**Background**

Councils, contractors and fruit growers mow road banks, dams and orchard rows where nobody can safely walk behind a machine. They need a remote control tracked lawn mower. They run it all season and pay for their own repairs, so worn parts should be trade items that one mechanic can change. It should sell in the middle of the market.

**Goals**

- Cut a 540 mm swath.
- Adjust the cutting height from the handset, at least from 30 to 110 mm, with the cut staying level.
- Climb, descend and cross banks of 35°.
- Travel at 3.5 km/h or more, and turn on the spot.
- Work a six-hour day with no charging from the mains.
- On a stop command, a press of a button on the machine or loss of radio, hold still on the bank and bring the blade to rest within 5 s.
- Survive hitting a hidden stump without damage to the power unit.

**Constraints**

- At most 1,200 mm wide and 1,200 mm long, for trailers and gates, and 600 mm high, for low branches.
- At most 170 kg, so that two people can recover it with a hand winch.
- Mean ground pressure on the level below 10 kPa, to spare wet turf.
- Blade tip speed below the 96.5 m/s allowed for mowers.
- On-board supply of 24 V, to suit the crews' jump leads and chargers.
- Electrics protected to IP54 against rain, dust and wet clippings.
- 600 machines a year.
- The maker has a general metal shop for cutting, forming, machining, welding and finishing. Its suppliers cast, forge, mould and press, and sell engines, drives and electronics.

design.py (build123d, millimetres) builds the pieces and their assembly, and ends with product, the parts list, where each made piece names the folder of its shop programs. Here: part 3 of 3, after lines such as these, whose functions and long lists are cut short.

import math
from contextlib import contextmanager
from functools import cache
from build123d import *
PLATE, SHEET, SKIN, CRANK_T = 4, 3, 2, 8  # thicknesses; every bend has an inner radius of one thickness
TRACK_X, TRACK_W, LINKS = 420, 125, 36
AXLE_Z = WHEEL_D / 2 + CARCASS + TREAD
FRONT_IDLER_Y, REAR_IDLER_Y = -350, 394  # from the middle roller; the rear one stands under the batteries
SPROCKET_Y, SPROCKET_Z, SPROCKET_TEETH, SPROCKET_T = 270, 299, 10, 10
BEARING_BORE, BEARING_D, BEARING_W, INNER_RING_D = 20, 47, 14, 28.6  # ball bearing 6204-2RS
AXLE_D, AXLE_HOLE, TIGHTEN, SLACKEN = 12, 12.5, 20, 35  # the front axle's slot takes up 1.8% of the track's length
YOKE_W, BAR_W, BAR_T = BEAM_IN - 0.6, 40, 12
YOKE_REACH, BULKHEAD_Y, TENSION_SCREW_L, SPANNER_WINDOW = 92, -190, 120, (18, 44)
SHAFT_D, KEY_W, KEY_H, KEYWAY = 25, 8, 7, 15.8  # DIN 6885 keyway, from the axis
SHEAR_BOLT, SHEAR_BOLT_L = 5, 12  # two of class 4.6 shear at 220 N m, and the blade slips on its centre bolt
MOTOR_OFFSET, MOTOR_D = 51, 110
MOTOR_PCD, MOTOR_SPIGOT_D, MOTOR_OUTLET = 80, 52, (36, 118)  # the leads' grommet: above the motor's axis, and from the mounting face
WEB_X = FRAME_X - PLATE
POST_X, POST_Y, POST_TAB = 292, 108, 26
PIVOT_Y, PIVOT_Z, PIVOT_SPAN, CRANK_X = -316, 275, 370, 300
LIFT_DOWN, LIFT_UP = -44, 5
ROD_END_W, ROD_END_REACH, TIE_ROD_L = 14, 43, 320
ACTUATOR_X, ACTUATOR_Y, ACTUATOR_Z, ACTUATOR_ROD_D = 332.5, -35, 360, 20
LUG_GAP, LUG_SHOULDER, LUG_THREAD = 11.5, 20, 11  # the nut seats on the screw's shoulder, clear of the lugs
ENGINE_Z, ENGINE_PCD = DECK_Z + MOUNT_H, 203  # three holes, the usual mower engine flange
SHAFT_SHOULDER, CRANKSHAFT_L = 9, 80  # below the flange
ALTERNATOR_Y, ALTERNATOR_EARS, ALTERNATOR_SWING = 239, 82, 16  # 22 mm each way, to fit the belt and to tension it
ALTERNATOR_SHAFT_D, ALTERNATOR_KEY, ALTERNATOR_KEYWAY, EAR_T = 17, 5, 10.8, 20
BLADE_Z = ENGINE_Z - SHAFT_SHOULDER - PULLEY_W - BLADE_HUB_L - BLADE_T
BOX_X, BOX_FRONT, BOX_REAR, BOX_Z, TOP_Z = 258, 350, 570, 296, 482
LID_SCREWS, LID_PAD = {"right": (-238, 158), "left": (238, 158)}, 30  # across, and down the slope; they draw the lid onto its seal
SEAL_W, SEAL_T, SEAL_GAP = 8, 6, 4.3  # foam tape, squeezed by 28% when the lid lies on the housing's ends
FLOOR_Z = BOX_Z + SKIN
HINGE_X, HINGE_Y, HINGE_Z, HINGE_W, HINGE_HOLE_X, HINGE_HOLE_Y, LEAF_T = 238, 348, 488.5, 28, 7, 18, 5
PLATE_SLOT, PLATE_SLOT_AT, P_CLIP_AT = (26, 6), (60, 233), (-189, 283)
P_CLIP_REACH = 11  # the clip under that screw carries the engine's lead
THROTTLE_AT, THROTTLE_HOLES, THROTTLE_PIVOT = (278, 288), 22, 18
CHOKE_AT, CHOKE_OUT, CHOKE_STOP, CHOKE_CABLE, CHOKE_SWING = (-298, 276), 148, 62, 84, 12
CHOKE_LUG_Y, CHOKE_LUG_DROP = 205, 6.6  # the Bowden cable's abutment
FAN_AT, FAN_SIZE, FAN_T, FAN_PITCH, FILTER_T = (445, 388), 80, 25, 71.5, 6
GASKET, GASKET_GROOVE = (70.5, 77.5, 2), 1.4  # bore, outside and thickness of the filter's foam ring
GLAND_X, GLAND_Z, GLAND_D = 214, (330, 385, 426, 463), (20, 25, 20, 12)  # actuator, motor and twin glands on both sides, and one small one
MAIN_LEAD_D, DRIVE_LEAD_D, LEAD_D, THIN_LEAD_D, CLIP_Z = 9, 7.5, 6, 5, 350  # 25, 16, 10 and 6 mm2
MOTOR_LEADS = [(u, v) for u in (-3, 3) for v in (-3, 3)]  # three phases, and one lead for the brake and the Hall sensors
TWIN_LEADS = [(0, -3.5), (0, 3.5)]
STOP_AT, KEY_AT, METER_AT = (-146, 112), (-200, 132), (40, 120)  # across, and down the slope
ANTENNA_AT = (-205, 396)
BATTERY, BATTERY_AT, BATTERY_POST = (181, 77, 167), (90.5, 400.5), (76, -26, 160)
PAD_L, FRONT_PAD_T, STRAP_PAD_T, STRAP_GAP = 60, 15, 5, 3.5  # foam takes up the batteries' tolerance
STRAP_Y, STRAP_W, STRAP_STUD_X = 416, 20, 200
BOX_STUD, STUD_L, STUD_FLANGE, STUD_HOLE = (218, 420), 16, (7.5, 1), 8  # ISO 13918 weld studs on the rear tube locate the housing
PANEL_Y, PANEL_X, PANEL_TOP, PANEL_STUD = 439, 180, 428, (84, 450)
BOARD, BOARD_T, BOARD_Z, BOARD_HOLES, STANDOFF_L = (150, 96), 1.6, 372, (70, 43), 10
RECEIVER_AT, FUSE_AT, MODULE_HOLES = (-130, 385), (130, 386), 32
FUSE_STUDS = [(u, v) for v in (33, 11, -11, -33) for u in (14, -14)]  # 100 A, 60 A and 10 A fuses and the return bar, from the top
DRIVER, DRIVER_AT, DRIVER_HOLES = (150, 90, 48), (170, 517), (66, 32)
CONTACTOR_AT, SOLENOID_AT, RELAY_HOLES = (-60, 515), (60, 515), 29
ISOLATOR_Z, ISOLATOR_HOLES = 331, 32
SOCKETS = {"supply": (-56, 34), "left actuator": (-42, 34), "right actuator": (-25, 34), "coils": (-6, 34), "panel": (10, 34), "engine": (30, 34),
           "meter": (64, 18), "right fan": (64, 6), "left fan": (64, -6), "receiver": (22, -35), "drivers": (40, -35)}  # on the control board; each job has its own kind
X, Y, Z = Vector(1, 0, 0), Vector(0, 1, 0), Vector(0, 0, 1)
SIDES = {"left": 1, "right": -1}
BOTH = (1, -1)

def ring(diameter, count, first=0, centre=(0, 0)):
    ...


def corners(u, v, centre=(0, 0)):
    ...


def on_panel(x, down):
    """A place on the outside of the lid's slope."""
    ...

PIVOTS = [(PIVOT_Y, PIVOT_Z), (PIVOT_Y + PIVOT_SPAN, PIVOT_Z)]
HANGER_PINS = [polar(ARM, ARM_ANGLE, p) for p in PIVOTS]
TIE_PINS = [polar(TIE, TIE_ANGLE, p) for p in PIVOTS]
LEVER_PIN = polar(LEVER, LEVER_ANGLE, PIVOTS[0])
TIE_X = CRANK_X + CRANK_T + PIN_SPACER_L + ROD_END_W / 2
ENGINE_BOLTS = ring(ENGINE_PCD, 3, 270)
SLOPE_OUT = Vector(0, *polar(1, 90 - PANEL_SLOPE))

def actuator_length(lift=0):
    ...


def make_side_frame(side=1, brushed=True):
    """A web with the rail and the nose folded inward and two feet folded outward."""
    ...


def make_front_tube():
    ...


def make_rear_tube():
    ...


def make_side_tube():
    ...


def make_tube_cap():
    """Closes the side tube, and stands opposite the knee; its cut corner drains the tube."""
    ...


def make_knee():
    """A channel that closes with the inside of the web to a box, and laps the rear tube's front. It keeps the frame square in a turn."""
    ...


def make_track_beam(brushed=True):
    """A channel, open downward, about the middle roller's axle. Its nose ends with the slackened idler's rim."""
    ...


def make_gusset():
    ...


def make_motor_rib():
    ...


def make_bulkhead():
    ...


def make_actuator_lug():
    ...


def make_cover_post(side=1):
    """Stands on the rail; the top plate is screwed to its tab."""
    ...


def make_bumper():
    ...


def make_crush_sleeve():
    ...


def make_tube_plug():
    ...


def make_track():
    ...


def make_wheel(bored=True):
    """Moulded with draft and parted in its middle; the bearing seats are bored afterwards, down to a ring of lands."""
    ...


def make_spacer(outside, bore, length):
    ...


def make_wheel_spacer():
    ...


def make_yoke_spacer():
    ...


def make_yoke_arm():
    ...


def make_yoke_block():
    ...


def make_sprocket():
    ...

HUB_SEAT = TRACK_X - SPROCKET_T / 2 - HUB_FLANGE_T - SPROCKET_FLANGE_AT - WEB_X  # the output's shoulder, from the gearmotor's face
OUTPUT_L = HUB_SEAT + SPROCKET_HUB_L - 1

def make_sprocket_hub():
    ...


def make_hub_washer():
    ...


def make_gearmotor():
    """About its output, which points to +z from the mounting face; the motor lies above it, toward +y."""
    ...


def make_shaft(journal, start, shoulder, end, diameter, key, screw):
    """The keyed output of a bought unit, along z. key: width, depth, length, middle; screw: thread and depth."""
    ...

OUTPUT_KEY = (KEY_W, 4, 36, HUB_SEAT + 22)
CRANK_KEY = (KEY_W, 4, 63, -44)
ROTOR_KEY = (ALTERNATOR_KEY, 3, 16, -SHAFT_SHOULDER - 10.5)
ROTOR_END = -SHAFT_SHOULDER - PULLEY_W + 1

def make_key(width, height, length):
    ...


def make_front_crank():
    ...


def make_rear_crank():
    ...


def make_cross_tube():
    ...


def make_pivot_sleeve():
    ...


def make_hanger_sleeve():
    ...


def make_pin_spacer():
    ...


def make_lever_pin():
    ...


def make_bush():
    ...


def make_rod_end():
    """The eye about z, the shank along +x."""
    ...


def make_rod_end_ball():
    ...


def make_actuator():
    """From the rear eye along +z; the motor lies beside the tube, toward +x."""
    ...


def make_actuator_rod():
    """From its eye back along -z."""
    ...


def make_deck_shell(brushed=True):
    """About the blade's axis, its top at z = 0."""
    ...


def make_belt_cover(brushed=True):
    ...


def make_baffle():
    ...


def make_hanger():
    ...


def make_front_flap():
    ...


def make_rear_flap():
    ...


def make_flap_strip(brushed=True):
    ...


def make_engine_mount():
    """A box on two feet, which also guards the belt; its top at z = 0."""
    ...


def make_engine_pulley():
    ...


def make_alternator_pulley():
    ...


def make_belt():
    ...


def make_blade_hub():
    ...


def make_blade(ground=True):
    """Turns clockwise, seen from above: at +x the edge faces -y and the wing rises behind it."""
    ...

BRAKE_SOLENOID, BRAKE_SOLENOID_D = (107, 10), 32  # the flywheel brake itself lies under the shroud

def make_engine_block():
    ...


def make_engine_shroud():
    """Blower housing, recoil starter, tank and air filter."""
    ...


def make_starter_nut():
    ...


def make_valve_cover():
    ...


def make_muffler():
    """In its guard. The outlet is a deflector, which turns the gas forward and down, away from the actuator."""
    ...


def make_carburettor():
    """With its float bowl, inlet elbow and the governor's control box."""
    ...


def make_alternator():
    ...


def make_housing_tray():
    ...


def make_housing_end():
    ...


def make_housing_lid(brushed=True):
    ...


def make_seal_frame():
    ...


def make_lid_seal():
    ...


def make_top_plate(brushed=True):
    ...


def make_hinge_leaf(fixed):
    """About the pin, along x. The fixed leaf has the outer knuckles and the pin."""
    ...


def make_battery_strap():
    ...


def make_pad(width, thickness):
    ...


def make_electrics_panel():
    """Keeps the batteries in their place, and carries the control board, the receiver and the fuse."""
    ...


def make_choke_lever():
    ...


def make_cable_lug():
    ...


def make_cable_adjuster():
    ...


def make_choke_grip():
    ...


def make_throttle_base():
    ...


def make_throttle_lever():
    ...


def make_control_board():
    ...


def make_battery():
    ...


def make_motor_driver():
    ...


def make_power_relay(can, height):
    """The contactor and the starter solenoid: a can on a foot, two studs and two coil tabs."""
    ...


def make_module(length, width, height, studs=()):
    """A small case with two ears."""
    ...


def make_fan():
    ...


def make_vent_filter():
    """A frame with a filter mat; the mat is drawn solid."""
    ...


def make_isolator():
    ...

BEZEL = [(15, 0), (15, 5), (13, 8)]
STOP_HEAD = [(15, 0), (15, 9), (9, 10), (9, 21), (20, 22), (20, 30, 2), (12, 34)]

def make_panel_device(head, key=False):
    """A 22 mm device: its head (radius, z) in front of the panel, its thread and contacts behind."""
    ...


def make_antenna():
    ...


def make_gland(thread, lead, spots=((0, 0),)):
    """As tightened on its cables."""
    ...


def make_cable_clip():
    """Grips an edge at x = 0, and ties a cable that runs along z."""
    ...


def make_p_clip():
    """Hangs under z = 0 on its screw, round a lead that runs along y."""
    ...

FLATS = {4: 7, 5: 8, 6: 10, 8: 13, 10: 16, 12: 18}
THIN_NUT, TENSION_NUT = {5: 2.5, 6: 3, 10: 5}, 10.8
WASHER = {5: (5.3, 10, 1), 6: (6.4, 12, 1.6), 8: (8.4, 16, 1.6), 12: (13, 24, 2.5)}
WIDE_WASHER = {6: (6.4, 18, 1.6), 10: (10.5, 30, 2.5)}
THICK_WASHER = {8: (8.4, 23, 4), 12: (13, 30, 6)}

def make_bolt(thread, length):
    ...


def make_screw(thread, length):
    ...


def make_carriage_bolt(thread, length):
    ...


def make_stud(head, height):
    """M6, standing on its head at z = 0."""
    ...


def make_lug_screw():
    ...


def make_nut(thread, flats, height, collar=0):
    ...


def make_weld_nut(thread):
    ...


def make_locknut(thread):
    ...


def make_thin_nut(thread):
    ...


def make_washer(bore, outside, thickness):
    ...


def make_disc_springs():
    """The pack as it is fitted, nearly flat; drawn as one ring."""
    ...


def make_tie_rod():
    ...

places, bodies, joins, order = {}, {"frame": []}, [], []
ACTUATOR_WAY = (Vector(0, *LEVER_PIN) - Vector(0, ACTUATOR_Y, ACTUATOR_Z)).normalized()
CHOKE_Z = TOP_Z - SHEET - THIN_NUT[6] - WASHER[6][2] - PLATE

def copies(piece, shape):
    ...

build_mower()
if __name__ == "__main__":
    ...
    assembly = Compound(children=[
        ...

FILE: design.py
        *copies("Weld nut M8", make_weld_nut(8)),  # Weld nut M8
        *copies("Track beam", make_track_beam()),  # Track beam
        *copies("Bulkhead", make_bulkhead()),  # Bulkhead
        *copies("Side tube", make_side_tube()),  # Side tube
        *copies("Gusset", make_gusset()),  # Gusset
        *copies("Motor rib", make_motor_rib()),  # Motor rib
        *copies("Tube cap", make_tube_cap()),  # Tube cap
        *copies("Actuator lug", make_actuator_lug()),  # Actuator lug
        *copies("Left cover post", make_cover_post(1)),  # Left cover post
        *copies("Front tube", make_front_tube()),  # Front tube
        *copies("Rear tube", make_rear_tube()),  # Rear tube
        *copies("Right side frame", make_side_frame(-1)),  # Right side frame
        *copies("Right cover post", make_cover_post(-1)),  # Right cover post
        *copies("Weld stud", make_stud(*STUD_FLANGE)),  # Weld stud
        *copies("Knee", make_knee()),  # Knee
        *copies("Yoke block", make_yoke_block()),  # Yoke block
        *copies("Yoke arm", make_yoke_arm()),  # Yoke arm
        *copies("Wheel", make_wheel()),  # Wheel
        *copies("Bearing outer ring", make_spacer(BEARING_D, INNER_RING_D + 0.6, BEARING_W)),  # Bearing outer ring
        *copies("Bearing inner ring", make_spacer(INNER_RING_D, BEARING_BORE, BEARING_W)),  # Bearing inner ring
        *copies("Wheel spacer", make_wheel_spacer()),  # Wheel spacer
        *copies("Yoke spacer", make_yoke_spacer()),  # Yoke spacer
        *copies("Gearmotor", make_gearmotor()),  # Gearmotor
        *copies("Gearmotor output", make_shaft(30, -38, HUB_SEAT, OUTPUT_L, SHAFT_D, OUTPUT_KEY, (10, 24))),  # Gearmotor output
        *copies("Cross tube", make_cross_tube()),  # Cross tube
        *copies("Front crank", make_front_crank()),  # Front crank
        *copies("Bush", make_bush()),  # Bush
        *copies("Pivot sleeve", make_pivot_sleeve()),  # Pivot sleeve
        *copies("Hanger sleeve", make_hanger_sleeve()),  # Hanger sleeve
        *copies("Rear crank", make_rear_crank()),  # Rear crank
        *copies("Pin spacer", make_pin_spacer()),  # Pin spacer
        *copies("Tie rod", make_tie_rod()),  # Tie rod
        *copies("Rod end", make_rod_end()),  # Rod end
        *copies("Rod end ball", make_rod_end_ball()),  # Rod end ball
        *copies("Deck shell", make_deck_shell()),  # Deck shell
        *copies("Weld nut M6", make_weld_nut(6)),  # Weld nut M6
        *copies("Baffle", make_baffle()),  # Baffle
        *copies("Hanger", make_hanger()),  # Hanger
        *copies("Engine mount", make_engine_mount()),  # Engine mount
        *copies("Engine block", make_engine_block()),  # Engine block
        *copies("Engine shroud", make_engine_shroud()),  # Engine shroud
        *copies("Valve cover", make_valve_cover()),  # Valve cover
        *copies("Muffler", make_muffler()),  # Muffler
        *copies("Carburettor", make_carburettor()),  # Carburettor
        *copies("Starter nut", make_starter_nut()),  # Starter nut
        *copies("Crankshaft", make_shaft(32, 98, -SHAFT_SHOULDER, -CRANKSHAFT_L, SHAFT_D, CRANK_KEY, (10, 32))),  # Crankshaft
        *copies("Alternator", make_alternator()),  # Alternator
        *copies("Alternator rotor", make_shaft(22, 78, -SHAFT_SHOULDER, ROTOR_END, ALTERNATOR_SHAFT_D, ROTOR_KEY, (8, 22))),  # Alternator rotor
        *copies("Crankshaft key", make_key(KEY_W, KEY_H, CRANK_KEY[2])),  # Crankshaft key
        *copies("Engine pulley", make_engine_pulley()),  # Engine pulley
        *copies("Rotor key", make_key(ALTERNATOR_KEY, ALTERNATOR_KEY, ROTOR_KEY[2])),  # Rotor key
        *copies("Alternator pulley", make_alternator_pulley()),  # Alternator pulley
        *copies("V-belt", make_belt()),  # V-belt
        *copies("Belt cover", make_belt_cover()),  # Belt cover
        *copies("Blade hub", make_blade_hub()),  # Blade hub
        *copies("Blade", make_blade()),  # Blade
        *copies("Front flap", make_front_flap()),  # Front flap
        *copies("Flap strip", make_flap_strip()),  # Flap strip
        *copies("Rear flap", make_rear_flap()),  # Rear flap
        *copies("Output key", make_key(KEY_W, KEY_H, OUTPUT_KEY[2])),  # Output key
        *copies("Sprocket hub", make_sprocket_hub()),  # Sprocket hub
        *copies("Hub washer", make_hub_washer()),  # Hub washer
        *copies("Sprocket", make_sprocket()),  # Sprocket
        *copies("Lever pin", make_lever_pin()),  # Lever pin
        *copies("Actuator", make_actuator()),  # Actuator
        *copies("Actuator rod", make_actuator_rod()),  # Actuator rod
        *copies("Lug screw", make_lug_screw()),  # Lug screw
        *copies("Track", make_track()),  # Track
        *copies("Housing tray", make_housing_tray()),  # Housing tray
        *copies("Housing end", make_housing_end()),  # Housing end
        *copies("Seal frame", make_seal_frame()),  # Seal frame
        *copies("Weld nut M5", make_weld_nut(5)),  # Weld nut M5
        *copies("Strap stud", make_stud(6, 2)),  # Strap stud
        *copies("Actuator gland", make_gland(20, LEAD_D)),  # Actuator gland
        *copies("Motor gland", make_gland(25, THIN_LEAD_D, MOTOR_LEADS)),  # Motor gland
        *copies("Twin gland", make_gland(20, LEAD_D, TWIN_LEADS)),  # Twin gland
        *copies("Gland nut", make_nut(20, 26, 6)),  # Gland nut
        *copies("Motor gland nut", make_nut(25, 32, 6)),  # Motor gland nut
        *copies("Small gland", make_gland(12, THIN_LEAD_D)),  # Small gland
        *copies("Small gland nut", make_nut(12, 17, 5)),  # Small gland nut
        *copies("Isolator", make_isolator()),  # Isolator
        *copies("Motor driver", make_motor_driver()),  # Motor driver
        *copies("Contactor", make_power_relay(44, 56)),  # Contactor
        *copies("Starter solenoid", make_power_relay(40, 46)),  # Starter solenoid
        *copies("Filter gasket", make_washer(*GASKET)),  # Filter gasket
        *copies("Vent filter", make_vent_filter()),  # Vent filter
        *copies("Fan", make_fan()),  # Fan
        *copies("Front pad", make_pad(40, FRONT_PAD_T)),  # Front pad
        *copies("Lid seal", make_lid_seal()),  # Lid seal
        *copies("Electrics panel", make_electrics_panel()),  # Electrics panel
        *copies("Standoff", make_spacer(4.2, 3, STANDOFF_L)),  # Standoff
        *copies("Control board", make_control_board()),  # Control board
        *copies("Receiver", make_module(48, 28, 14)),  # Receiver
        *copies("Fuse block", make_module(52, 84, 16, FUSE_STUDS)),  # Fuse block
        *copies("Battery", make_battery()),  # Battery
        *copies("Battery strap", make_battery_strap()),  # Battery strap
        *copies("Strap pad", make_pad(STRAP_W, STRAP_PAD_T)),  # Strap pad
        *copies("Cable clip", make_cable_clip()),  # Cable clip
        *copies("Top plate", make_top_plate()),  # Top plate
        *copies("Cable lug", make_cable_lug()),  # Cable lug
        *copies("Cable adjuster", make_cable_adjuster()),  # Cable adjuster
        *copies("Throttle base", make_throttle_base()),  # Throttle base
        *copies("Throttle lever", make_throttle_lever()),  # Throttle lever
        *copies("Nylon washer", make_washer(*WASHER[6])),  # Nylon washer
        *copies("Choke lever", make_choke_lever()),  # Choke lever
        *copies("Disc springs", make_disc_springs()),  # Disc springs
        *copies("Choke grip", make_choke_grip()),  # Choke grip

        *copies("P-clip", make_p_clip()),  # P-clip
        *copies("Housing lid", make_housing_lid()),  # Housing lid
        *copies("Stop button", make_panel_device(STOP_HEAD)),  # Stop button
        *copies("Panel nut", make_nut(22, 26, 6)),  # Panel nut
        *copies("Key switch", make_panel_device(BEZEL, key=True)),  # Key switch
        *copies("Voltmeter", make_panel_device(BEZEL)),  # Voltmeter
        *copies("Antenna", make_antenna()),  # Antenna
        *copies("Hinge fixed leaf", make_hinge_leaf(True)),  # Hinge fixed leaf
        *copies("Hinge moving leaf", make_hinge_leaf(False)),  # Hinge moving leaf
        *copies("Sealing washer", make_washer(*WASHER[5])),  # Sealing washer
        *copies("Bumper", make_bumper()),  # Bumper
        *copies("Tube plug", make_tube_plug()),  # Tube plug
        *copies("Crush sleeve", make_crush_sleeve()),  # Crush sleeve
        *copies("Bolt M10x25", make_bolt(10, 25)),  # Bolt M10x25
        *copies("Bolt M10x50", make_bolt(10, 50)),  # Bolt M10x50
        *copies("Bolt M10x55", make_bolt(10, 55)),  # Bolt M10x55
        *copies("Bolt M12x110", make_bolt(12, 110)),  # Bolt M12x110
        *copies("Bolt M12x120", make_bolt(12, TENSION_SCREW_L)),  # Bolt M12x120
        *copies("Bolt M12x45", make_bolt(12, 45)),  # Bolt M12x45
        *copies("Bolt M12x75", make_bolt(12, 75)),  # Bolt M12x75
        *copies("Bolt M6x12", make_bolt(6, 12)),  # Bolt M6x12
        *copies("Bolt M6x20", make_bolt(6, 20)),  # Bolt M6x20
        *copies("Bolt M8x20", make_bolt(8, 20)),  # Bolt M8x20
        *copies("Bolt M8x25", make_bolt(8, 25)),  # Bolt M8x25
        *copies("Bolt M8x30", make_bolt(8, 30)),  # Bolt M8x30
        *copies("Carriage bolt M8x40", make_carriage_bolt(8, 40)),  # Carriage bolt M8x40
        *copies("Locknut M10", make_locknut(10)),  # Locknut M10
        *copies("Locknut M12", make_locknut(12)),  # Locknut M12
        *copies("Locknut M4", make_locknut(4)),  # Locknut M4
        *copies("Locknut M5", make_locknut(5)),  # Locknut M5
        *copies("Locknut M6", make_locknut(6)),  # Locknut M6
        *copies("Locknut M8", make_locknut(8)),  # Locknut M8
        *copies("Nut M12", make_nut(12, FLATS[12], TENSION_NUT)),  # Nut M12
        *copies("Screw M3x8", make_screw(3, 8)),  # Screw M3x8
        *copies("Screw M4x16", make_screw(4, 16)),  # Screw M4x16
        *copies("Screw M4x40", make_screw(4, 40)),  # Screw M4x40
        *copies("Screw M5x12", make_screw(5, 12)),  # Screw M5x12
        *copies("Screw M5x16", make_screw(5, 16)),  # Screw M5x16
        *copies("Screw M6x10", make_screw(6, 10)),  # Screw M6x10
        *copies("Screw M6x25", make_screw(6, 25)),  # Screw M6x25
        *copies("Shear bolt M5x12", make_bolt(SHEAR_BOLT, SHEAR_BOLT_L)),  # Shear bolt M5x12
        *copies("Thick washer M12", make_washer(*THICK_WASHER[12])),  # Thick washer M12
        *copies("Thick washer M8", make_washer(*THICK_WASHER[8])),  # Thick washer M8
        *copies("Thin nut M10", make_thin_nut(10)),  # Thin nut M10
        *copies("Thin nut M5", make_thin_nut(5)),  # Thin nut M5
        *copies("Thin nut M6", make_thin_nut(6)),  # Thin nut M6
        *copies("Washer M12", make_washer(*WASHER[12])),  # Washer M12
        *copies("Washer M6", make_washer(*WASHER[6])),  # Washer M6
        *copies("Washer M8", make_washer(*WASHER[8])),  # Washer M8
        *copies("Wide washer M10", make_washer(*WIDE_WASHER[10])),  # Wide washer M10
        *copies("Wide washer M6", make_washer(*WIDE_WASHER[6])),  # Wide washer M6
    ])

    BLUE, BLACK, ZINC, SILVER = "#1470b4 paint", "#242427 paint", "zinc steel", "aluminium"
    S235, DC01, FREE = "mild steel S235", "steel DC01", "free-cutting steel 11SMnPb30"
    ENGINE = "petrol engine: four-stroke mower motor 224 cc 4.5 kW, vertical shaft 25 x 80, 24 V starter and fuel cut-off, spring-applied flywheel brake with 24 V release"
    GEARMOTOR = "brushless geared motor 24 V 800 W 3000 rpm, 25:1, spring-applied brake, Hall sensors"
    ACTUATOR = "linear actuator 24 V 40 W 1000 N 8 mm/s, 65 mm stroke, self-locking, limit switches"
    ALTERNATOR = "alternator 28 V 1200 W with regulator and load-dump diodes"
    BEARING = "ball bearing 6204-2RS, 20 x 47 x 14, sealed"
    HINGE, THROTTLE, ROD_END = "torque hinge 28 x 52, 2 N m", "throttle lever control with friction", "rod end SI10, M10 female"

    def made(piece, material, finish, **more):
        return {piece: {"folder": piece.lower().replace(" ", "_"), "material": material, "finish": finish, **more}}

    def bought(piece, name, finish=ZINC, grams=None, **more):
        return {piece: {"bought": name, "finish": finish, **({"grams": grams} if grams else {}), **more}}

    def thread(d, spots, start, end, male=False, pitch=None):
        pitch = pitch or {4: 0.7, 5: 0.8, 6: 1, 8: 1.25, 10: 1.5, 12: 1.75}[d]
        return [{"male": male, "d": d, "pitch": pitch, "from": [*p, start], "to": [*p, end]} for p in spots]

    def cable_gland(piece, d, cables):
        return bought(piece, f"cable gland M{d}x1.5, IP68, {cables}", "black plastic", d / 2, threads=thread(d, MIDDLE, 0, -9, True, 1.5))

    def standard(piece):
        kind, _, size = piece.rpartition(" ")
        norm = {"Bolt": "ISO4017", "Screw": "ISO7045" if size.startswith("M3") else "ISO7380", "Nut": "ISO4032", "Locknut": "ISO10511", "Thin nut": "ISO4035", "Washer": "ISO7089"}
        return {piece: {"bought": f"{norm[kind]} {size}"}} if kind in norm and size.startswith("M") else {}

    MIDDLE = [(0, 0)]
    PANEL_THREAD = thread(22, MIDDLE, 0, -16, True, 1.5)
    pieces = {}
    for entry in [
        *(made(p, S235, BLUE) for p in ("Left side frame", "Right side frame", "Front tube", "Rear tube", "Track beam", "Bulkhead", "Gusset",
                                        "Actuator lug", "Left cover post", "Right cover post", "Top plate", "Motor rib", "Cable lug",
                                        "Side tube", "Tube cap", "Knee")),
        *(made(p, DC01, BLUE) for p in ("Housing tray", "Housing end", "Housing lid", "Seal frame")),
        *(made(p, S235, BLACK) for p in ("Bumper", "Deck shell", "Baffle", "Hanger", "Engine mount", "Flap strip", "Belt cover")),
        *(made(p, S235, ZINC) for p in ("Front crank", "Rear crank", "Cross tube", "Yoke arm", "Crush sleeve", "Hub washer", "Battery strap")),
        *(made(p, FREE, ZINC) for p in ("Pivot sleeve", "Hanger sleeve", "Pin spacer", "Wheel spacer", "Yoke spacer")),
        *(made(p, "aluminium 6061-T6", SILVER) for p in ("Engine pulley", "Alternator pulley")),
        *(made(p, "rubber NR", "black rubber") for p in ("Front flap", "Rear flap")),
        made("Yoke block", S235, ZINC, threads=thread(12, MIDDLE, 0, BAR_T)),
        made("Lever pin", "steel C45", ZINC),
        made("Electrics panel", DC01, ZINC),
        made("Choke lever", S235, BLACK),
        made("Wheel", "PBT-GF30", "black plastic"),  # hardly swells in wet grass, so the seats keep their grip
        made("Sprocket", "steel C45", "blackened steel"),
        made("Sprocket hub", "steel C45", ZINC),
        made("Blade hub", "steel C45", ZINC),
        made("Blade", "alloy steel 42CrMo4", BLACK),
        made("Control board", "FR4", "green plastic"),
        bought("Track", f"rubber track {TRACK_W} x 60 x {LINKS}, endless belt with steel cores", "black rubber", 6380, material="rubber"),
        bought("Gearmotor", GEARMOTOR, "#303036 paint", 6000, threads=thread(8, ring(MOTOR_PCD, 4, 45), 0, -20)),
        bought("Gearmotor output", GEARMOTOR, "steel", 540, threads=thread(10, MIDDLE, OUTPUT_L, OUTPUT_L - 24)),
        bought("Actuator", ACTUATOR, SILVER, 900), bought("Actuator rod", ACTUATOR, "stainless steel", 150),
        bought("Engine block", ENGINE, "#3c3c42 paint", 10100, material="aluminium A380", threads=thread(8, ENGINE_BOLTS, 0, 20)),
        bought("Engine shroud", ENGINE, "#29282d plastic", 2000), bought("Valve cover", ENGINE, "#7d8488 paint", 150),
        bought("Muffler", ENGINE, "#34353a paint", 700), bought("Carburettor", ENGINE, "#5d5d64 paint", 450), bought("Starter nut", ENGINE),
        bought("Crankshaft", ENGINE, "steel", 850, threads=thread(10, MIDDLE, -CRANKSHAFT_L, 32 - CRANKSHAFT_L)),
        bought("Alternator", ALTERNATOR, "#4a4b50 paint", 3300, material="aluminium A380"),
        bought("Alternator rotor", ALTERNATOR, "steel", 270, threads=thread(8, MIDDLE, ROTOR_END, ROTOR_END + 22)),
        bought("V-belt", "cogged narrow V-belt XPA 782, 12.7 x 10", "black rubber", 85, material="rubber"),  # bears 3.5 kW here; the alternator takes 2.2
        bought("Output key", "key DIN 6885 A 8x7x36", "steel"), bought("Crankshaft key", "key DIN 6885 A 8x7x63", "steel"),
        bought("Rotor key", "key DIN 6885 A 5x5x16", "steel"),
        bought("Bearing outer ring", BEARING, "steel", 70), bought("Bearing inner ring", BEARING, "steel", 36),
        bought("Bush", "flanged bush 18 x 22 x 10, oiled sintered bronze", "bronze", material="sintered bronze"),
        bought("Rod end", ROD_END, threads=[{"male": False, "d": 10, "pitch": 1.5, "from": [ROD_END_REACH, 0, 0], "to": [ROD_END_REACH - 24, 0, 0]}]),
        bought("Rod end ball", ROD_END, "steel"), bought("Tie rod", f"ROD M10x{TIE_ROD_L}"),
        bought("Lug screw", f"shoulder screw ISO 7379 8 x {LUG_SHOULDER}, M6", threads=thread(6, MIDDLE, -LUG_SHOULDER, -LUG_SHOULDER - LUG_THREAD, True)),
        bought("Weld nut M8", "weld nut DIN 929 M8", BLUE, material=S235, threads=thread(8, MIDDLE, 0, 6.5)),
        bought("Weld nut M6", "weld nut DIN 929 M6", "steel", material=S235, threads=thread(6, MIDDLE, 0, 5)),
        bought("Weld nut M5", "weld nut DIN 929 M5", BLUE, material=S235, threads=thread(5, MIDDLE, 0, 4)),
        bought("Weld stud", f"weld stud ISO 13918 PT M6 x {STUD_L}", "steel", material=S235, threads=thread(6, MIDDLE, STUD_FLANGE[1], STUD_L, True)),
        bought("Strap stud", f"STUD M6x{STUD_L}"),
        bought("Carriage bolt M8x40", "cup head bolt with short square ISO 8678 M8x40, class 8.8", threads=thread(8, MIDDLE, -SHEET, -40, True)),
        bought("Shear bolt M5x12", "shear bolt M5x12, hexagon head, class 4.6", threads=thread(SHEAR_BOLT, MIDDLE, 0, -SHEAR_BOLT_L, True)),
        bought("Thick washer M8", "washer DIN 6340 8.4 x 23 x 4"), bought("Thick washer M12", "washer DIN 7349 13 x 30 x 6"),
        bought("Wide washer M6", "washer ISO 7093 6.4 x 18 x 1.6"), bought("Wide washer M10", "washer ISO 7093 10.5 x 30 x 2.5"),
        bought("Nylon washer", "NYLON M6", "white plastic"), bought("Sealing washer", "NYLON M5", "white plastic"), bought("Standoff", f"STANDOFF M3x{STANDOFF_L}"),
        bought("Disc springs", "disc spring pack, 3 x DIN 2093 A 12.5 in series, 3.0 high when free", "blackened steel", material="spring steel"),
        bought("Tube plug", "ribbed tube plug 50 x 20", "black plastic", 8, material="LDPE"),  # its ribs, 0.5 oversize, are drawn as pressed flat
        bought("Choke grip", "push-on grip for flat 12 x 4", "black plastic", 12, material="TPE"),
        bought("Throttle base", THROTTLE, BLUE, 70), bought("Throttle lever", THROTTLE, "black plastic", 40),
        bought("Hinge fixed leaf", HINGE, "black plastic", 15), bought("Hinge moving leaf", HINGE, "black plastic", 10),
        bought("Battery", "AGM starter battery 12 V 20 Ah, type 51913, for alternator charging", "#202020 plastic", 5700),
        bought("Motor driver", "brushless motor driver 24 V 100 A with brake output", SILVER, 550, threads=thread(5, corners(*DRIVER_HOLES), 0, 12)),
        bought("Contactor", "DC contactor 24 V 200 A", "black plastic", 320, threads=thread(5, [(0, s * RELAY_HOLES) for s in BOTH], 0, 12)),
        bought("Starter solenoid", "starter solenoid 24 V 100 A", "brass", 200, threads=thread(5, [(0, s * RELAY_HOLES) for s in BOTH], 0, 12)),
        bought("Receiver", "radio receiver 2.4 GHz 5 V, serial output", "black plastic", 20),
        bought("Fuse block", "fuse block 58 V with 100 A, 60 A and 10 A fuses and return bar", "black plastic", 180),
        bought("Fan", "fan 80 x 25, 24 V 2 W, IP55", "black plastic", 80),
        bought("Vent filter", "fan filter 80 x 80 with filter mat, IP54", "black plastic", 12),
        bought("Filter gasket", "EPDM foam gasket for an 80 mm vent", "black foam", 1, material="foam"),
        bought("Lid seal", f"self-adhesive EPDM foam sealing tape {SEAL_W} x {SEAL_T}", "black foam", 15, material="foam"),
        bought("Front pad", f"self-adhesive foam pad {PAD_L} x 40 x {FRONT_PAD_T}", "black foam", 5, material="foam"),
        bought("Strap pad", f"self-adhesive foam pad {PAD_L} x {STRAP_W} x {STRAP_PAD_T}", "black foam", 1, material="foam"),
        bought("Cable clip", "edge clip with cable tie, for 3 mm sheet", "black plastic", 2),
        bought("P-clip", "nylon P-clip for a 5 mm cable", "black plastic", 1),
        bought("Cable adjuster", "Bowden cable adjuster M6", threads=thread(6, MIDDLE, 0, -24, True)),
        # The panel gaskets that come with the switches, the meter, the antenna and the glands are not drawn
        bought("Isolator", "battery isolator switch 24 V 200 A, IP67 with its panel gasket", "#c0281e plastic", 150),
        bought("Stop button", "emergency stop switch 22 mm, 24 V 10 A, normally closed, IP65", "#c0283c plastic", 50, threads=PANEL_THREAD),
        bought("Key switch", "key switch 22 mm, 24 V 10 A, off-on-start, IP65", "chrome", 50, threads=PANEL_THREAD),
        bought("Voltmeter", "panel voltmeter 22 mm, 6 to 60 V, IP65", "black plastic", 25, threads=PANEL_THREAD),
        bought("Panel nut", "panel nut M22x1.5", "black plastic", 3, threads=thread(22, MIDDLE, 0, 6, pitch=1.5)),
        bought("Antenna", "whip antenna 2.4 GHz, M6 foot", "white plastic", 8, threads=thread(6, MIDDLE, 0, -10, True)),
        cable_gland("Motor gland", 25, "insert for 4 x 5 mm"), cable_gland("Actuator gland", 20, "reducing insert for 5 to 9 mm"),
        cable_gland("Twin gland", 20, "insert for 2 x 6 mm"), cable_gland("Small gland", 12, "for 3 to 6.5 mm"),
        bought("Small gland nut", "gland locknut M12x1.5", "black plastic", 1, threads=thread(12, MIDDLE, 0, 5, pitch=1.5)),
        bought("Gland nut", "gland locknut M20x1.5", "black plastic", 2, threads=thread(20, MIDDLE, 0, 6, pitch=1.5)),
        bought("Motor gland nut", "gland locknut M25x1.5", "black plastic", 3, threads=thread(25, MIDDLE, 0, 6, pitch=1.5)),
        *map(standard, places),
    ]:
        pieces.update(entry)

    def hinge(name, base, body, at, axis=X, **more):
        return {"name": name, "type": "hinge", "on": base, "moves": body, "at": list(at), "axis": list(axis), **more}

    def slide(name, base, body, at, axis, travel, **more):
        return {**hinge(name, base, body, at, axis, range=travel, **more), "type": "slide"}

    def screw(name, base, at, axis, turn, pitch, **more):
        return {**hinge(name, base, name, at, axis, range=turn, pitch=pitch, **more), "type": "screw"}

    def pin(first, second, at):
        return {"between": [first, second], "at": list(at), "axis": list(X)}

    def on_body(piece, body):
        return next(name for name in bodies[body] if name.rpartition("-")[0] == piece)

    LIFT, LEVEL = [LIFT_DOWN, LIFT_UP], [-LIFT_UP, -LIFT_DOWN]
    UNSCREWED, PITCH = 30 * 360, 1.75
    UNLOCKED, TENSION = math.ceil(TIGHTEN / PITCH) * 360, [-TIGHTEN * 360 / PITCH, SLACKEN * 360 / PITCH]
    STROKE = [round(actuator_length(angle) - actuator_length(), 2) for angle in LIFT]
    joints = [
        hinge("lift", "frame", "front cranks", (CRANK_X, *PIVOTS[0]), range=LIFT, holds_by=["Actuator-1", "Actuator rod-1"]),
        hinge("deck level", "front cranks", "deck", (CRANK_X, *HANGER_PINS[0]), range=LEVEL),
        hinge("blade", "deck", "blade", (0, 0, ENGINE_Z), -Z),
        hinge("alternator", "deck", "alternator rotor", (0, ALTERNATOR_Y, ENGINE_Z), -Z),
        hinge("lid", "frame", "lid", (HINGE_X, HINGE_Y, HINGE_Z), range=[0, 95], holds_by=["Hinge fixed leaf-1", "Hinge moving leaf-1"],
              after={f"{name} lid screw": UNSCREWED for name in SIDES}),
        *(screw(f"{name} lid screw", "frame", on_panel(*at).position, SLOPE_OUT, [0, UNSCREWED], 0.8, comes_out=True) for name, at in LID_SCREWS.items()),
        hinge("throttle", "frame", "throttle lever", (*THROTTLE_AT, TOP_Z + THROTTLE_PIVOT), range=[-25, 25], holds_by=["Throttle base-1", "Throttle lever-1"]),
        hinge("choke", "frame", "choke lever", (*CHOKE_AT, CHOKE_Z), Z, range=[-CHOKE_SWING, CHOKE_SWING], holds_by=["Disc springs-1", "Choke lever-1"]),
    ]
    stops = [{"joint": "choke", "at": k * CHOKE_SWING, "between": ["Choke lever-1", "Screw M5x16-5"]} for k in BOTH]
    couples = [{"follows": "alternator", "drive": "blade", "between": ["Alternator pulley-1", "Engine pulley-1"], "belt": "V-belt-1"}]
    drives = [{"joint": "blade", "by": ["Engine block-1", "Crankshaft-1"], "rated": 13, "peak": 14, "speed": 3100 * 6, "brake": True}]
    loops, followers = [], []
    for n, (name, s) in enumerate(SIDES.items(), 1):
        x, eye = s * TRACK_X, (s * ACTUATOR_X, ACTUATOR_Y, ACTUATOR_Z)
        yoke, axle = f"{name} yoke", (x, FRONT_IDLER_Y, AXLE_Z)
        freed = {f"{name} lock nut": UNLOCKED}  # the axle's bolt is eased too, and clamps it to the beam again afterwards
        tension_nut, lock_nut = on_body("Nut M12", f"{name} tension nut"), on_body("Nut M12", f"{name} lock nut")
        joints += [
            hinge(f"{name} track", "frame", f"{name} sprocket", (x, SPROCKET_Y, SPROCKET_Z)),
            hinge(f"{name} rear idler", "frame", f"{name} rear idler", (x, REAR_IDLER_Y, AXLE_Z)),
            hinge(f"{name} roller", "frame", f"{name} roller", (x, 0, AXLE_Z)),
            slide(f"{name} idler slide", "frame", yoke, axle, Y, [-TIGHTEN, SLACKEN], after=freed, holds_by=[on_body("Thick washer M12", yoke), f"Track beam-{n}"]),
            screw(f"{name} tension nut", yoke, (x, BULKHEAD_Y, AXLE_Z), -Y, TENSION, PITCH, after=freed, holds_by=[lock_nut, f"Bulkhead-{n}"]),
            screw(f"{name} lock nut", yoke, (x, BULKHEAD_Y + BAR_T, AXLE_Z), Y, [0, UNLOCKED], PITCH),
            hinge(f"{name} front idler", yoke, f"{name} front idler", axle),
            hinge(f"{name} rear crank", "frame", f"{name} rear crank", (s * CRANK_X, *PIVOTS[1]), range=LIFT),
            hinge(f"{name} tie rod", "front cranks", f"{name} tie rod", (s * TIE_X, *TIE_PINS[0]), range=LEVEL),
            hinge(f"{name} actuator tilt", "frame", f"{name} actuator", eye, range=[-3, 4]),
            slide(f"{name} actuator", f"{name} actuator", f"{name} actuator rod", eye, ACTUATOR_WAY, STROKE),
        ]
        loops += [pin(f"{name} actuator rod", "front cranks", (s * ACTUATOR_X, *LEVER_PIN)),
                  pin(f"{name} tie rod", f"{name} rear crank", (s * TIE_X, *TIE_PINS[1])),
                  pin("deck", f"{name} rear crank", (s * CRANK_X, *HANGER_PINS[1]))]
        stops += [{"joint": f"{name} idler slide", "at": end, "between": [on_body("Bolt M12x110", yoke), f"Track beam-{n}"]} for end in (-TIGHTEN, SLACKEN)]
        couples += [{"follows": f"{name} {wheel}", "drive": f"{name} track", "between": [on_body("Wheel", f"{name} {wheel}"), f"Sprocket-{n}"], "belt": f"Track-{n}"}
                    for wheel in ("front idler", "roller", "rear idler")]
        followers += [{"joint": f"{name} idler slide", "between": [tension_nut, f"Bulkhead-{n}"], "toward": 1}]  # the track's tension holds the nut against the bulkhead
        drives += [{"joint": f"{name} track", "by": [f"Gearmotor-{n}", f"Gearmotor output-{n}"], "rated": 54, "peak": 110, "speed": 720, "brake": True},
                   {"joint": f"{name} actuator", "by": [f"Actuator-{n}", f"Actuator rod-{n}"], "rated": 1000, "peak": 1500, "speed": 8,
                    "brake": True}]

    # Rails; the currents are those at 24 V, to which the rail falls when the drives take more than the alternator's 43 A
    #   battery, 24 V 20 Ah, 25 mm2: two 12 V blocks in series, through the 100 A fuse and the isolator to the contactor's input
    #   switched: from there by 16 mm2 to the 60 A and 10 A fuses; with the isolator off, nothing outside the housing is live
    #   engine, 60 A fuse, 10 mm2: the alternator feeds it at 28 V, and the starter solenoid draws from it
    #   drive, 2 x 40 A rated and 2 x 81 A for seconds: through the 200 A contactor, and by 16 mm2 to each 100 A driver
    #   board, 10 A fuse and a surge suppressor: the actuators, and behind a resettable 0.5 A fuse the fans, the voltmeter and the converter
    #   armed, 1.7 A, resettable 2.5 A fuse: through the stop button and the key switch to all coils, the engine's fuel valve and its brake's solenoid
    #   logic, 5 V 0.2 A: from the board's converter to its processor and the receiver
    # Loads
    #   each geared motor: its driver, by three leads of 6 mm2; its brake and its Hall sensors: the same driver, by 7 x 0.25 mm2
    #   each actuator, 1.7 A: the board's two reversing relays, by 2 x 1 mm2; the limit switches are inside it
    #   starter, 40 A: the solenoid, by 10 mm2; the engine's earth runs beside it
    #   ignition stop, fuel valve and, in parallel with the valve, the flywheel brake's solenoid, 0.5 A: the board's fifth relay, by 3 x 0.75 mm2;
    #   if this lead breaks, the valve shuts and the brake stops the engine
    #   stop button: opens the armed rail, so the contactor drops, the brakes of the tracks and the flywheel close, the ignition is earthed and the fuel is shut off
    # A lead to a socket of the board has a core for each of its pins, and is drawn as one cable
    def cable(d, colour, *points):
        """Points are (x, y, z) on the frame, or (body, x, y, z); at each, it follows the circle through its neighbours."""
        spots = [Vector(*p[-3:]) for p in points]
        legs = [(end - start) / (end - start).length ** 2 for start, end in zip(spots, spots[1:])]
        ways = [(before + after).normalized() for before, after in zip([legs[0], *legs], [*legs, legs[-1]])]
        return {"d": d, "finish": f"{colour} rubber", "through": [[p[0] if len(p) > 3 else "frame", list(spot), list(way)] for p, spot, way in zip(points, spots, ways)]}

    def fixed_to(body, *points):
        return [(body, *point) for point in points]

    def on_side(s, *points):
        return [(*p[:-3], s * p[-3], *p[-2:]) for p in points]

    def plug(name, pin=0):
        u, v = SOCKETS[name]
        return [(-u - pin, PANEL_Y + STANDOFF_L + BOARD_T + out, BOARD_Z + v) for out in (1, 12)]

    def gland(s, level, u=0, v=0):
        return [(s * (GLAND_X + u), BOX_FRONT + out, GLAND_Z[level] + v) for out in (-25, -22, 9, 12)]

    def behind(at):
        return [("lid", *(on_panel(*at) * Pos(0, 0, -depth)).position) for depth in (44, 48)]

    def terminal(s, x):
        """Both drivers stand the same way round; toward +x each has plus, minus, signal, three phases, and the brake and Hall plug."""
        return s * DRIVER_AT[0] + x, DRIVER_AT[1] - 34, FLOOR_Z + DRIVER[2] - 6

    post_x, post_y, post_z = BATTERY_AT[0] + BATTERY_POST[0], BATTERY_AT[1] + BATTERY_POST[1], FLOOR_Z + BATTERY_POST[2] + 3
    link_x = BATTERY_AT[0] - BATTERY_POST[0]
    main_in, main_out, engine_fuse, switched, board_fuse, board_feed, left_return, right_return = [(FUSE_AT[0] + u, PANEL_Y + STANDOFF_L + 26, FUSE_AT[1] + v) for u, v in FUSE_STUDS]
    contactor_in, contactor_out = [(CONTACTOR_AT[0] + s * 11, CONTACTOR_AT[1], FLOOR_Z + 70) for s in BOTH]
    solenoid_in, solenoid_out = [(SOLENOID_AT[0] + s * 11, SOLENOID_AT[1], FLOOR_Z + 60) for s in BOTH]
    isolator_in, isolator_out = [(s * 11, BOX_REAR - 46, ISOLATOR_Z) for s in BOTH]
    lower, upper = TWIN_LEADS
    engine_plug, p_clip = ("deck", -20, 78, ENGINE_Z + 100), [(P_CLIP_AT[0] - P_CLIP_REACH, P_CLIP_AT[1] + y, TOP_Z - SHEET - 4) for y in (-6, 0, 6)]
    cables = [
        cable(MAIN_LEAD_D, "red", (link_x, post_y, post_z), (-link_x, post_y, post_z)),
        cable(MAIN_LEAD_D, "red", (post_x, post_y, post_z), (188, 384, 463), (208, 403, 461), (215, 431, 452), (194, 462, 435), (162, 473, 424), main_in),
        cable(MAIN_LEAD_D, "black", (-post_x, post_y, post_z), (-193, 384, 455), (-209, 397, 445), (-210, 433, 428), (-186, 458, 425), (-108, 467, 428), (10, 486, 430), (75, 502, 399), (106, 485, 366), right_return),
        cable(MAIN_LEAD_D, "red", main_out, (73, 476, 426), (12, 508, 352), isolator_in),
        cable(MAIN_LEAD_D, "red", isolator_out, (-34, 518, 357), contactor_in),
        cable(DRIVE_LEAD_D, "red", contactor_in, (18, 520, 370), (80, 492, 390), switched),
        cable(DRIVE_LEAD_D, "red", switched, board_feed),
        cable(LEAD_D, "red", engine_fuse, (107, 498, 378), solenoid_in),
        cable(DRIVE_LEAD_D, "red", contactor_out, (-118, 509, 364), (-176, 498, 356), (-210, 488, 346), terminal(-1, -52)),
        cable(DRIVE_LEAD_D, "red", contactor_out, (-49, 529, 374), (5, 544, 380), (72, 529, 371), (99, 506, 358), terminal(1, -52)),
        cable(DRIVE_LEAD_D, "black", left_return, terminal(1, -26)),
        cable(DRIVE_LEAD_D, "black", right_return, (92, 479, 341), (-4, 497, 333), (-65, 487, 347), (-102, 485, 354), (-158, 485, 352), (-184, 484, 346), terminal(-1, -26)),
        cable(3, "red", board_fuse, (122, 495, 387), (73, 489, 404), *plug("supply")[::-1]),
        cable(3, "black", right_return, (99, 479, 369), (70, 482, 393), *plug("supply", 4)[::-1]),
        cable(LEAD_D, "black", *fixed_to("deck", (30, ALTERNATOR_Y + 18, ENGINE_Z + 126), (58, 273, 335), (99, 268, 296)), (124, 257, 299), (158, 246, 350), (199, 273, 420), *gland(1, 2, *lower),
              (215, 406, 413), (180, 460, 405), (167, 467, 402), engine_fuse),
        cable(LEAD_D, "black", *fixed_to("deck", (30, ALTERNATOR_Y - 6, ENGINE_Z + 126), (47, 212, 343), (97, 192, 313)), (126, 198, 312), (161, 234, 376), (188, 268, 430), *gland(1, 2, *upper),
              (215, 423, 421), (202, 462, 400), (172, 477, 372), left_return),
        cable(LEAD_D, "black", *fixed_to("deck", (-130, 58, ENGINE_Z + 60), (-122, 94, 252), (-123, 180, 249)), (-107, 242, 292), (-137, 260, 361), (-199, 285, 417), *gland(-1, 2, *lower),
              (-216, 417, 414), (-187, 483, 389), (-127, 534, 370), (-48, 549, 366), (13, 533, 363), solenoid_out),
        cable(LEAD_D, "black", *fixed_to("deck", (-48, 78, ENGINE_Z + 60), (-82, 93, 263), (-133, 187, 242)), (-126, 229, 301), (-137, 245, 367), (-191, 276, 424), *gland(-1, 2, *upper),
              (-210, 426, 417), (-172, 461, 380), (-88, 484, 337), (12, 486, 315), (97, 484, 338), right_return),
        cable(THIN_LEAD_D, "black", *fixed_to("deck", engine_plug[1:], (-36, 104, 292), (-106, 177, 268)), (-138, 217, 310), (-165, 220, 397), (-195, 242, 464), *p_clip, *gland(-1, 3),
              (-212, 426, 455), (-184, 461, 441), (-104, 492, 423), (-43, 480, 408), *plug("engine", 6)[::-1]),
        cable(3, "black", *fixed_to("deck", engine_plug[1:], (23, 78, 318), (96, 53, 292), (126, -82, 263), (127, -158, 250), (126, -191, ENGINE_Z + 16))),
        cable(3, "black", *fixed_to("deck", engine_plug[1:], (40, 84, 337), (90, 66, 337), (BRAKE_SOLENOID[0], 44, 336), (BRAKE_SOLENOID[0], BRAKE_SOLENOID[1] + BRAKE_SOLENOID_D / 2, 336))),
        cable(3, "black", *plug("coils", 6), (-16, 489, 397), (-45, 501, 374), (CONTACTOR_AT[0], CONTACTOR_AT[1] - 13, FLOOR_Z + 64)),
        cable(3, "black", *plug("coils", 1), (6, 481, 403), (48, 502, 363), (SOLENOID_AT[0], SOLENOID_AT[1] - 13, FLOOR_Z + 54)),
        cable(3, "black", *plug("receiver", 2), (-45, 483, 347), (-95, 476, 368), (RECEIVER_AT[0] + 10, PANEL_Y + STANDOFF_L + 14, RECEIVER_AT[1] - 8)),
        cable(2, "black", ("lid", *ANTENNA_AT, TOP_Z - 10), (-216, 384, 467), (-233, 363, 444), (-241, 362, 400), (-241, 379, 394), (-239, 395, 408), (-229, 409, 436), (-197, 441, 437), (-165, 456, 408),
              (RECEIVER_AT[0] - 24, PANEL_Y + STANDOFF_L + 8, RECEIVER_AT[1] + 10)),
        cable(3, "black", *behind(STOP_AT), *fixed_to("lid", (-156, 480, 363), (-191, 491, 358)), *behind(KEY_AT)[::-1]),
        cable(THIN_LEAD_D, "black", *behind(KEY_AT), *fixed_to("lid", (-216, 474, 360), (-224, 456, 400), (-218, 449, 442), (-234, 401, 466)),
              (-248, 371, 453), (-247, 363, 392), (-235, 381, 389), (-225, 399, 417), (-223, 407, 441), (-191, 439, 454), (-116, 465, 440), (-40, 489, 420), *plug("panel", 5)[::-1]),
        cable(3, "black", *behind(METER_AT), *fixed_to("lid", (57, 485, 366), (122, 493, 417), (194, 453, 452), (231, 407, 466)),
              (247, 368, 442), (243, 357, 398), (244, 377, 383), (244, 396, 393), (232, 404, 439), (191, 436, 450), (45, 468, 437), (-50, 480, 399), *plug("meter", 1)[::-1]),
        cable(3, "black", *plug("drivers", 3), (-35, 479, 336), (83, 465, 338), (108, 465, 340), (153, 478, 343), terminal(1, -8)),
        cable(3, "black", *plug("drivers", 9), (-58, 477, 339), (-106, 477, 349), (-131, 469, 351), (-168, 475, 345), terminal(-1, -8)),
        cable(3, "black", *plug("left fan", 1), (-58, 482, 363), (61, 476, 334), (123, 458, 331), (185, 461, 352), (BOX_X - FILTER_T - FAN_T, FAN_AT[0] + 24, FAN_AT[1] - 32)),
        cable(3, "black", *plug("right fan", 1), (-72, 478, 375), (-154, 465, 354), (-191, 462, 354), (FAN_T + FILTER_T - BOX_X, FAN_AT[0] + 24, FAN_AT[1] - 32)),
    ]
    to_board = {"left": [(210, 422, 327), (175, 452, 326), (95, 470, 338), (52, 491, 392)], "right": [(-211, 420, 328), (-178, 449, 328), (-98, 461, 341), (-1, 494, 388)]}
    to_gland = [[(223, 271, 383), (211, 286, 384), (209, 294, 384)], [(223, 271, 389), (214, 278, 389), (207, 291, 389)], [(224, 277, 383), (216, 287, 382), (215, 309, 382)], [(223, 277, 389), (216, 284, 389), (213, 291, 389)]]
    to_driver = {"left": [[(210, 424, 370), (196, 463, 349)], [(210, 426, 382), (201, 467, 359)], [(218, 427, 373), (211, 467, 349)], [(216, 429, 383), (213, 467, 361)]],
                 "right": [[(-204, 407, 379), (-191, 443, 371), (-168, 474, 352)], [(-198, 418, 390), (-178, 459, 372), (-163, 474, 357)],
                           [(-203, 417, 372), (-190, 438, 367), (-162, 467, 358)], [(-191, 432, 380), (-178, 449, 373), (-138, 476, 350)]]}
    for name, s in SIDES.items():
        body, clip = f"{name} actuator", [(POST_X - 6, POST_Y + SHEET / 2 + along, CLIP_Z) for along in (-14, 0, 14)]
        cables.append(cable(LEAD_D, "black", *on_side(s, (body, ACTUATOR_X - 50, ACTUATOR_Y - 20, ACTUATOR_Z), (284, 7, 354), *clip, (273, 173, 375), (219, 229, 352)),
                            *gland(s, 0), *to_board[name], *plug(body, 4)[::-1]))
        for k, (u, v) in enumerate(MOTOR_LEADS):
            outlet = (WEB_X - MOTOR_OUTLET[1], SPROCKET_Y + u, SPROCKET_Z + MOTOR_OFFSET + MOTOR_OUTLET[0] + v)
            cables.append(cable(THIN_LEAD_D, "black", *on_side(s, outlet, *to_gland[k]), *gland(s, 1, u, v), *to_driver[name][k], terminal(s, 14 + 11 * k)))
    choke_x, choke_z = CHOKE_AT[0] + CHOKE_CABLE, TOP_Z - SHEET - CHOKE_LUG_DROP
    cables += [  # Bowden cables: the throttle's sheath, the choke's wire and its sheath; both end at the carburettor's control box
        cable(4.5, "black", (*THROTTLE_AT, TOP_Z + 3), (*THROTTLE_AT, TOP_Z - 10), (263, 270, 421), (222, 235, 397), (131, 187, 351),
              *fixed_to("deck", (115, 115, 302), (153, 43, 284), (193, -21, 297), (216, -112, ENGINE_Z + 90), (216, -140, ENGINE_Z + 90))),
        {**cable(1.5, "black", *fixed_to("choke lever", *((choke_x, CHOKE_AT[1] - run, CHOKE_Z + PLATE + 0.8) for run in (0, 26))),
                 (choke_x, CHOKE_LUG_Y + 10, choke_z), (choke_x, CHOKE_LUG_Y - 16, choke_z)), "finish": "steel"},
        cable(4.5, "black", (choke_x, CHOKE_LUG_Y - 16, choke_z), (choke_x, CHOKE_LUG_Y - 32, choke_z), (-204, 133, 465), (-152, 108, 406), (-140, 112, 388),
              *fixed_to("deck", (-78, 136, 323), (-19, 139, 307), (95, 108, 314), (169, 20, 323), (170, -100, 320), (170, -160, 320))),
    ]

    product = {
        "name": "Radio-controlled tracked slope mower, 540 mm cut",
        "yearly": 600,
        "pieces": pieces, "bodies": bodies, "joins": joins, "joints": joints, "stops": stops, "loops": loops,
        "couples": couples, "followers": followers, "drives": drives, "cables": cables, "order": order,
        "tools": [{"on": "Blade-1", "at": [0, 0, BLADE_Z], "payload_kg": 0}],
        "rolls": {"along": [0, -1, 0], "driven_by": "left rear idler",
                  "wheels": [[f"{name} rear idler", on_body("Wheel", f"{name} rear idler")] for name in SIDES]},
        "show": [
            {"move": {"lift": -36, "throttle": 20, "blade": 720}, "seconds": 1.5},
            {"move": {"left track": 360, "right track": 360, "blade": 2880}, "seconds": 3, "steady": True},
            {"move": {"lift": 0, "throttle": 0, "blade": 3600}, "seconds": 1.5},
        ],
        "spec": {"grams": 130000,
                 "volts": 24, "watts": 1700, "ip": 54,
                 "loads": [{"joint": f"{name} track", "newton_metres": 110} for name in SIDES]},
    }
